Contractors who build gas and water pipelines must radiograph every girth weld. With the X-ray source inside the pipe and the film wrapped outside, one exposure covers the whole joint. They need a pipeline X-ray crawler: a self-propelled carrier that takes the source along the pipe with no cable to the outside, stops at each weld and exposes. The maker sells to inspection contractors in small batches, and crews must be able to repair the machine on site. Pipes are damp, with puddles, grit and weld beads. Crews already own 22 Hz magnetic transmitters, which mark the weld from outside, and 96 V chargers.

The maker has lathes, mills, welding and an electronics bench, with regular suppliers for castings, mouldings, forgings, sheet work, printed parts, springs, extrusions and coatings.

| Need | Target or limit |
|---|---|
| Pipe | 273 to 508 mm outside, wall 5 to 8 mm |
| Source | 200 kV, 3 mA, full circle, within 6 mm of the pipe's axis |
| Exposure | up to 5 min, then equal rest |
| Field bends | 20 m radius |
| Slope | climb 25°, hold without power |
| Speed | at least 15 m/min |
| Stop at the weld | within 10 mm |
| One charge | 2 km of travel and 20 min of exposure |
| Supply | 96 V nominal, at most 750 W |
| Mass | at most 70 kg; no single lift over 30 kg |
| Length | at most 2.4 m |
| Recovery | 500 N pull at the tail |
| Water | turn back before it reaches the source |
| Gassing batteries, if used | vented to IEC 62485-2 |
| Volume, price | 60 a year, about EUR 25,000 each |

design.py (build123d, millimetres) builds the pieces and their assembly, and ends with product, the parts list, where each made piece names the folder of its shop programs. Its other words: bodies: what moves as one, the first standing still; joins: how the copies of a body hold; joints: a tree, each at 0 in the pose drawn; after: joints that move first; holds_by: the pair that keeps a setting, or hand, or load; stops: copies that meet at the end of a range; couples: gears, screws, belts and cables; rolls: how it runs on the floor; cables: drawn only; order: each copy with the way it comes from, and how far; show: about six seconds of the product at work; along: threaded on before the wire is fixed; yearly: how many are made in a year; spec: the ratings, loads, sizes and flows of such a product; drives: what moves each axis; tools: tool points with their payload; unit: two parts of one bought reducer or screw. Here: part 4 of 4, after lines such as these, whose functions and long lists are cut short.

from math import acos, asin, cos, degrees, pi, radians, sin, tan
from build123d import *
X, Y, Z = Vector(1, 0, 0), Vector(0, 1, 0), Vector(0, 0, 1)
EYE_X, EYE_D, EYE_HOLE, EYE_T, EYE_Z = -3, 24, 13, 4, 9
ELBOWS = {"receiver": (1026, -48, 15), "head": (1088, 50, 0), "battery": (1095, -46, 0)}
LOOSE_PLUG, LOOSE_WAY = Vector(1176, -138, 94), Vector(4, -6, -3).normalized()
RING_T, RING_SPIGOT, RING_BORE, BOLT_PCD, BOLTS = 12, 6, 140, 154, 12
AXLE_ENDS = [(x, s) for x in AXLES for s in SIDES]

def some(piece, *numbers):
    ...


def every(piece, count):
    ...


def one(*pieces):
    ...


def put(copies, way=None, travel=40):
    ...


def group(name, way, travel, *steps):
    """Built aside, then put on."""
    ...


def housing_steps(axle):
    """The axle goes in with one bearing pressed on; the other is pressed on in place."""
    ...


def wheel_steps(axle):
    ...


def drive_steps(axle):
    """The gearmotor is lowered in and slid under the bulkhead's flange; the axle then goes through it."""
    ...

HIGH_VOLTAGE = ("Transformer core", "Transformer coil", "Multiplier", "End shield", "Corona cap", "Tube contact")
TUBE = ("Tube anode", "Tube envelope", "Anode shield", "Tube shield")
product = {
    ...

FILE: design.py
    # Screws without a lock nut or lock washer go in with thread glue, except the clamp, cover and hold-down screws; it is not listed as a join
    "order": [
        put(["Trough-1"]),
        *[put(some("Wall nut", *range(4 * k + 1, 4 * k + 5)), -s * Y, 20) for k, (_, s) in enumerate(AXLE_ENDS[:4])],
        put(every("Floor nut", 4), -Z), put(every("Side stud", 2), -Y),
        put(["Keel-1"], -Z), put(["Keel end-1"], -X), put(["Keel end-2"], X), put(["Tow eye-1"], -X), put(["Nose plate-1"], X),
        *group("tail", -X, 40, put(["Tail frame-1"]), put(["Tail panel-1"], X)),
        put(every("Bulkhead", 2), Z, 100), put(["Rail-1"], -Y), put(["Rail-2"], Y), put(every("Grommet", 4), Z, 90),
        put(one("Display", "Screen"), -X, 60), put(["Display clamp-1"], X), put(every("Display screw", 2), X), put(["Key switch-1"], -X), put(["Key switch nut-1"], X), put(["Rocker switch-1"], -X),
        put(["Side gasket-1"], Y), *group("side plate", Y, 40, put(["Side plate-1"]), put(["Rocker switch-2"], -Y), put(["Sounder-1"], Y)), put(every("Side nut", 2), Y, 20),
        *drive_steps(0), *drive_steps(1), *wheel_steps(0), *wheel_steps(1),
        put(every("Tray post", 4), Z, 100), put(every("Belly screw", 4), -Z),
        *group("tray", Z, 80,
               put(["Tray-1"]), put(some("Tray nut", 1, 2), -Z), put(some("Tray nut", 3, 4), Z), put(every("Tray stand-off", 4), -Z),
               put(["PLC-1"], Z), put(some("Unit screw", 1, 2), Z), put(["Converter-1"], -Z), put(some("Unit screw", 3, 4), -Z), put(["Motor board-1"], Z), put(every("Board screw", 4), Z)),
        put(every("Tray screw", 4), Z, 60),
        *group("inverter", Z, 110,
               put(["Heat plate-1"]), put(every("Heat plate nut", 2), Z, 20), put(every("Inverter stand-off", 4), Y), put(every("Transistor stud", 4), Y),
               put(every("Bridge transistor", 4), -Y), put(every("Transistor nut", 4), -Y), put(["Inverter board-1"], -Y), put(some("Board screw", 5, 6, 7, 8), -Y)),
        put(some("Belly screw", 5, 6), -Z),
        put(["Tail seal-1"], Z, 60), put(["Nose seal-1"], Z, 60), put(every("Rim seal", 2), Z), put(every("Cross seal", 2), Z),
        *group("rear cover", Z, 70, put(["Rear cover-1"]), put(["Cover end-1"], X), put(some("Cover lug", 1, 3), -Y), put(some("Cover lug", 2, 4), Y), put(["Name plate-1"], Z), put(every("Name rivet", 4), Z)),
        *group("deck", Z, 40, put(["Deck-1"]), put(["Deck end-1"], -X), put(some("Cover lug", 5, 7), -Y), put(some("Cover lug", 6, 8), Y), put(every("Deck elbow", len(ELBOWS)), Z), put(every("Elbow nut", len(ELBOWS)), -Z)),
        put(every("Cover screw", 8), Z),
        *group("battery", Z, 140,
               put(["Battery tub-1"]), put(some("Tub nut", 1, 2), X, 20), put(some("Tub nut", 3, 4), -X, 20), put(["End pad-1"], X, 20), put(["End pad-2"], -X, 20),
               *[{"put": [copy], "path": [list(way * 4), [0, 0, 130]]} if way.length else put([copy], Z, 130) for copy, way in zip(some("Battery block", 1, 5, 4, 8, 2, 6, 3, 7), (X, X, -X, -X, *[Vector()] * 4))],
               *group("battery hood", Z, 60,
                      put(["Battery hood-1"]), put(["Battery rear end-1"], -X), put(["Battery front end-1"], X), put(["Battery stop-1"], X), put(["Cover lug-9"], -Y), put(["Cover lug-10"], Y),
                      put(["Battery socket-1"], -X), put(["Battery socket nut-1"], X), put(["Fuse holder-1"], X, 60), put(["Fuse nut-1"], -X, 50),
                      *[put(some("Post seal ring", k) + some("Post seal lip", k), Z) for k in range(1, 5)],
                      *[step for k in (1, 2) for step in group(f"handle {k}", Z, 30, put(some("Handle", k)), put(some("Handle post", 2 * k - 1), Y, 16), put(some("Handle post", 2 * k), -Y, 16))],
                      put(every("Post nut", 4), -Z), put(every("Battery pad", 4), -Z)),
               put(some("Tub screw", 1, 2), -X), put(some("Tub screw", 3, 4), X)),
        put(every("Hold-down screw", 2), Z),
        put(["Battery plug-1"], X, 20), put(["Battery plug-2"], Z), put(["Charging plug-1"], LOOSE_WAY),
        put(["Upright back-1"], X),
        *group("slide", X, 40, put(["Upright-1"]), put(["Slide nut-1"], -X), *group("drawbar", X, 40, put(["Drawbar-1"]), put(["Drawbar foot-1"], -X)), put(["Drawbar screw-1"], X, 30)),
        put(every("Upright screw", 4), X),
        *group("knuckle", Z, 40, put(["Knuckle-1"]), put(["Stop pin-1"], Z)), put(every("Pitch washer", 2), -Z, 20), put(["Pitch pin-1"], -Y), put(["Pitch clip-1"], Z, 20),
        put(["Mast socket-1"], Z, 50), put(["Socket screw-1"], Y),
        *group("receiver", Z, 80,
               put(["Mast rod-1"]), put(["Case washer-1"], Z), put(["Receiver case-1"], Z), *[{"put": [copy], "path": [[0, 0, 10], [0, 70, 0]]} for copy in ("Case washer-2", "Case nut-1")],
               put(["Lamp-1"], -X), {"put": ["Lamp nut-1"], "path": [[12, 0, 0], [0, 70, 0]]},
               {"put": ["Receiver socket-1"], "path": [[14, 0, 0], [0, 40, 0]]}, put(["Receiver socket nut-1"], -X),
               {"put": ["Potentiometer-1"], "path": [[16, 0, 0], [0, -40, 0]]}, put(["Potentiometer nut-1"], -X), put(["Knob-1"], -X),
               put(["Receiver cap-1"], -Y), put(["Receiver board-1"], Y, 120), put(["Receiver cap-2"], Y), put(every("Receiver screw", 4), -Z)),
        put(["Mast limit screw-1"], Y), put(["Mast clamp screw-1"], -X), put(["Receiver plug-1"], -X),
        *group("head", Z, 40,
               put(["Barrel-1"]), put(["Barrel ring-1"], -X), put(["Barrel ring-2"], X),
               *group("anode end", X, 260, put(["Anode plate-1"]), put(["Lid seal-2"], -X), put(["Feedthrough-1"], X), put(one("Thermostat", "Gas switch"), -X), put(one(*TUBE), -X), put(every("Tube screw", 4), -X)),
               put(some("Lid screw", *range(BOLTS + 1, 2 * BOLTS + 1)), X),
               *group("cathode end", -X, 260,
                      put(["Head lid-1"]), put(["Lid seal-1"], X), put(["Head socket-1"], -X), put(["Fill valve-1"], -X), put(one("Gauge", "Gauge dial"), -X),
                      put(every("Transformer post", 4), X), put(one(*HIGH_VOLTAGE), X), put(every("Transformer screw", 4), X)),
               put(every("Lid screw", BOLTS), -X), put(every("Cover post", 4), -X), put(["Head cover-1"], -X), put(["Head plate-1"], -X), put(every("Head plate screw", 4), -X),
               *group("hook", -X, 40, put(["Hook back-1"]), put(["Hook arm-1"], -X), put(["Hook gusset-1"], -Z)), put(every("Hook screw", 2), -X, 20),
               put(every("Cowl post", 4), X), put(["Heat sink-1"], X, 120), put(every("Sink screw", 3), X, 90),
               *group("cowl", X, 120,
                      put(["Cowl plate-1"]), put(["Shroud-1"], -X), put(["Cowl-1"], -X), put(["Probe gland-1"], X),
                      put(one("Fan frame", "Fan rotor"), -X, 120), put(every("Fan screw", 4), -X, 120), put(every("Fan nut", 4), X), put(every("Guide screw", 4), -X, 120), put(every("Guide spacer", 4), X),
                      *group("nose leg", X, 40,
                             put(["Leg guide-1"]), put(["Slide nut-2"], -X),
                             *group("leg", X, 40, put(["Axle beam-1"]), put(["Leg-1"], -X), put(every("Beam screw", 2), -X), *housing_steps(2), *wheel_steps(2),
                                    *group("probe", -Z, 80, put(["Water probe-1"]), put(["Probe nut-1"], -Z), put(["Probe arm-1"], -Z), put(["Probe nut-2"], -Z)), put(every("Probe arm screw", 2), -Z)),
                             put(["Leg screw-1"], X))),
               put(some("Cowl screw", 1, 2), X, 120), *[{"put": [copy], "path": [[20, 0, 0], [20, 0, 20], [80, 0, 0]]} for copy in some("Cowl screw", 3, 4)]),
        put(["Knuckle washer-1"], Z), put(["Knuckle nut-1"], Z), put(["Head plug-1"], -X, 20),
    ],
    "show": [
        {"move": {"mast": -40}, "seconds": 0.7},
        {"move": {"rear axle": 480}, "seconds": 1.6},
        {"move": {"rear axle": 450, "mast": 10}, "seconds": 0.6},
        {"move": {"fan": 1440}, "light": True, "seconds": 1.2, "steady": True},
        {"move": {"rear axle": 720, "yaw": 16}, "seconds": 1.1},
        {"move": {"rear axle": 900, "yaw": 0}, "seconds": 0.8},
    ],
    "spec": {"grams": 55000, "size": [2145, 220, None], "volts": 96, "watts": 750,
             "loads": [{"on": "Tow eye-1", "newtons": 500, "way": -X, "at": [EYE_X - EYE_HOLE / 2, 0, EYE_Z + EYE_T / 2]}, {"in": "Barrel-1", "bar": 4}]},
}
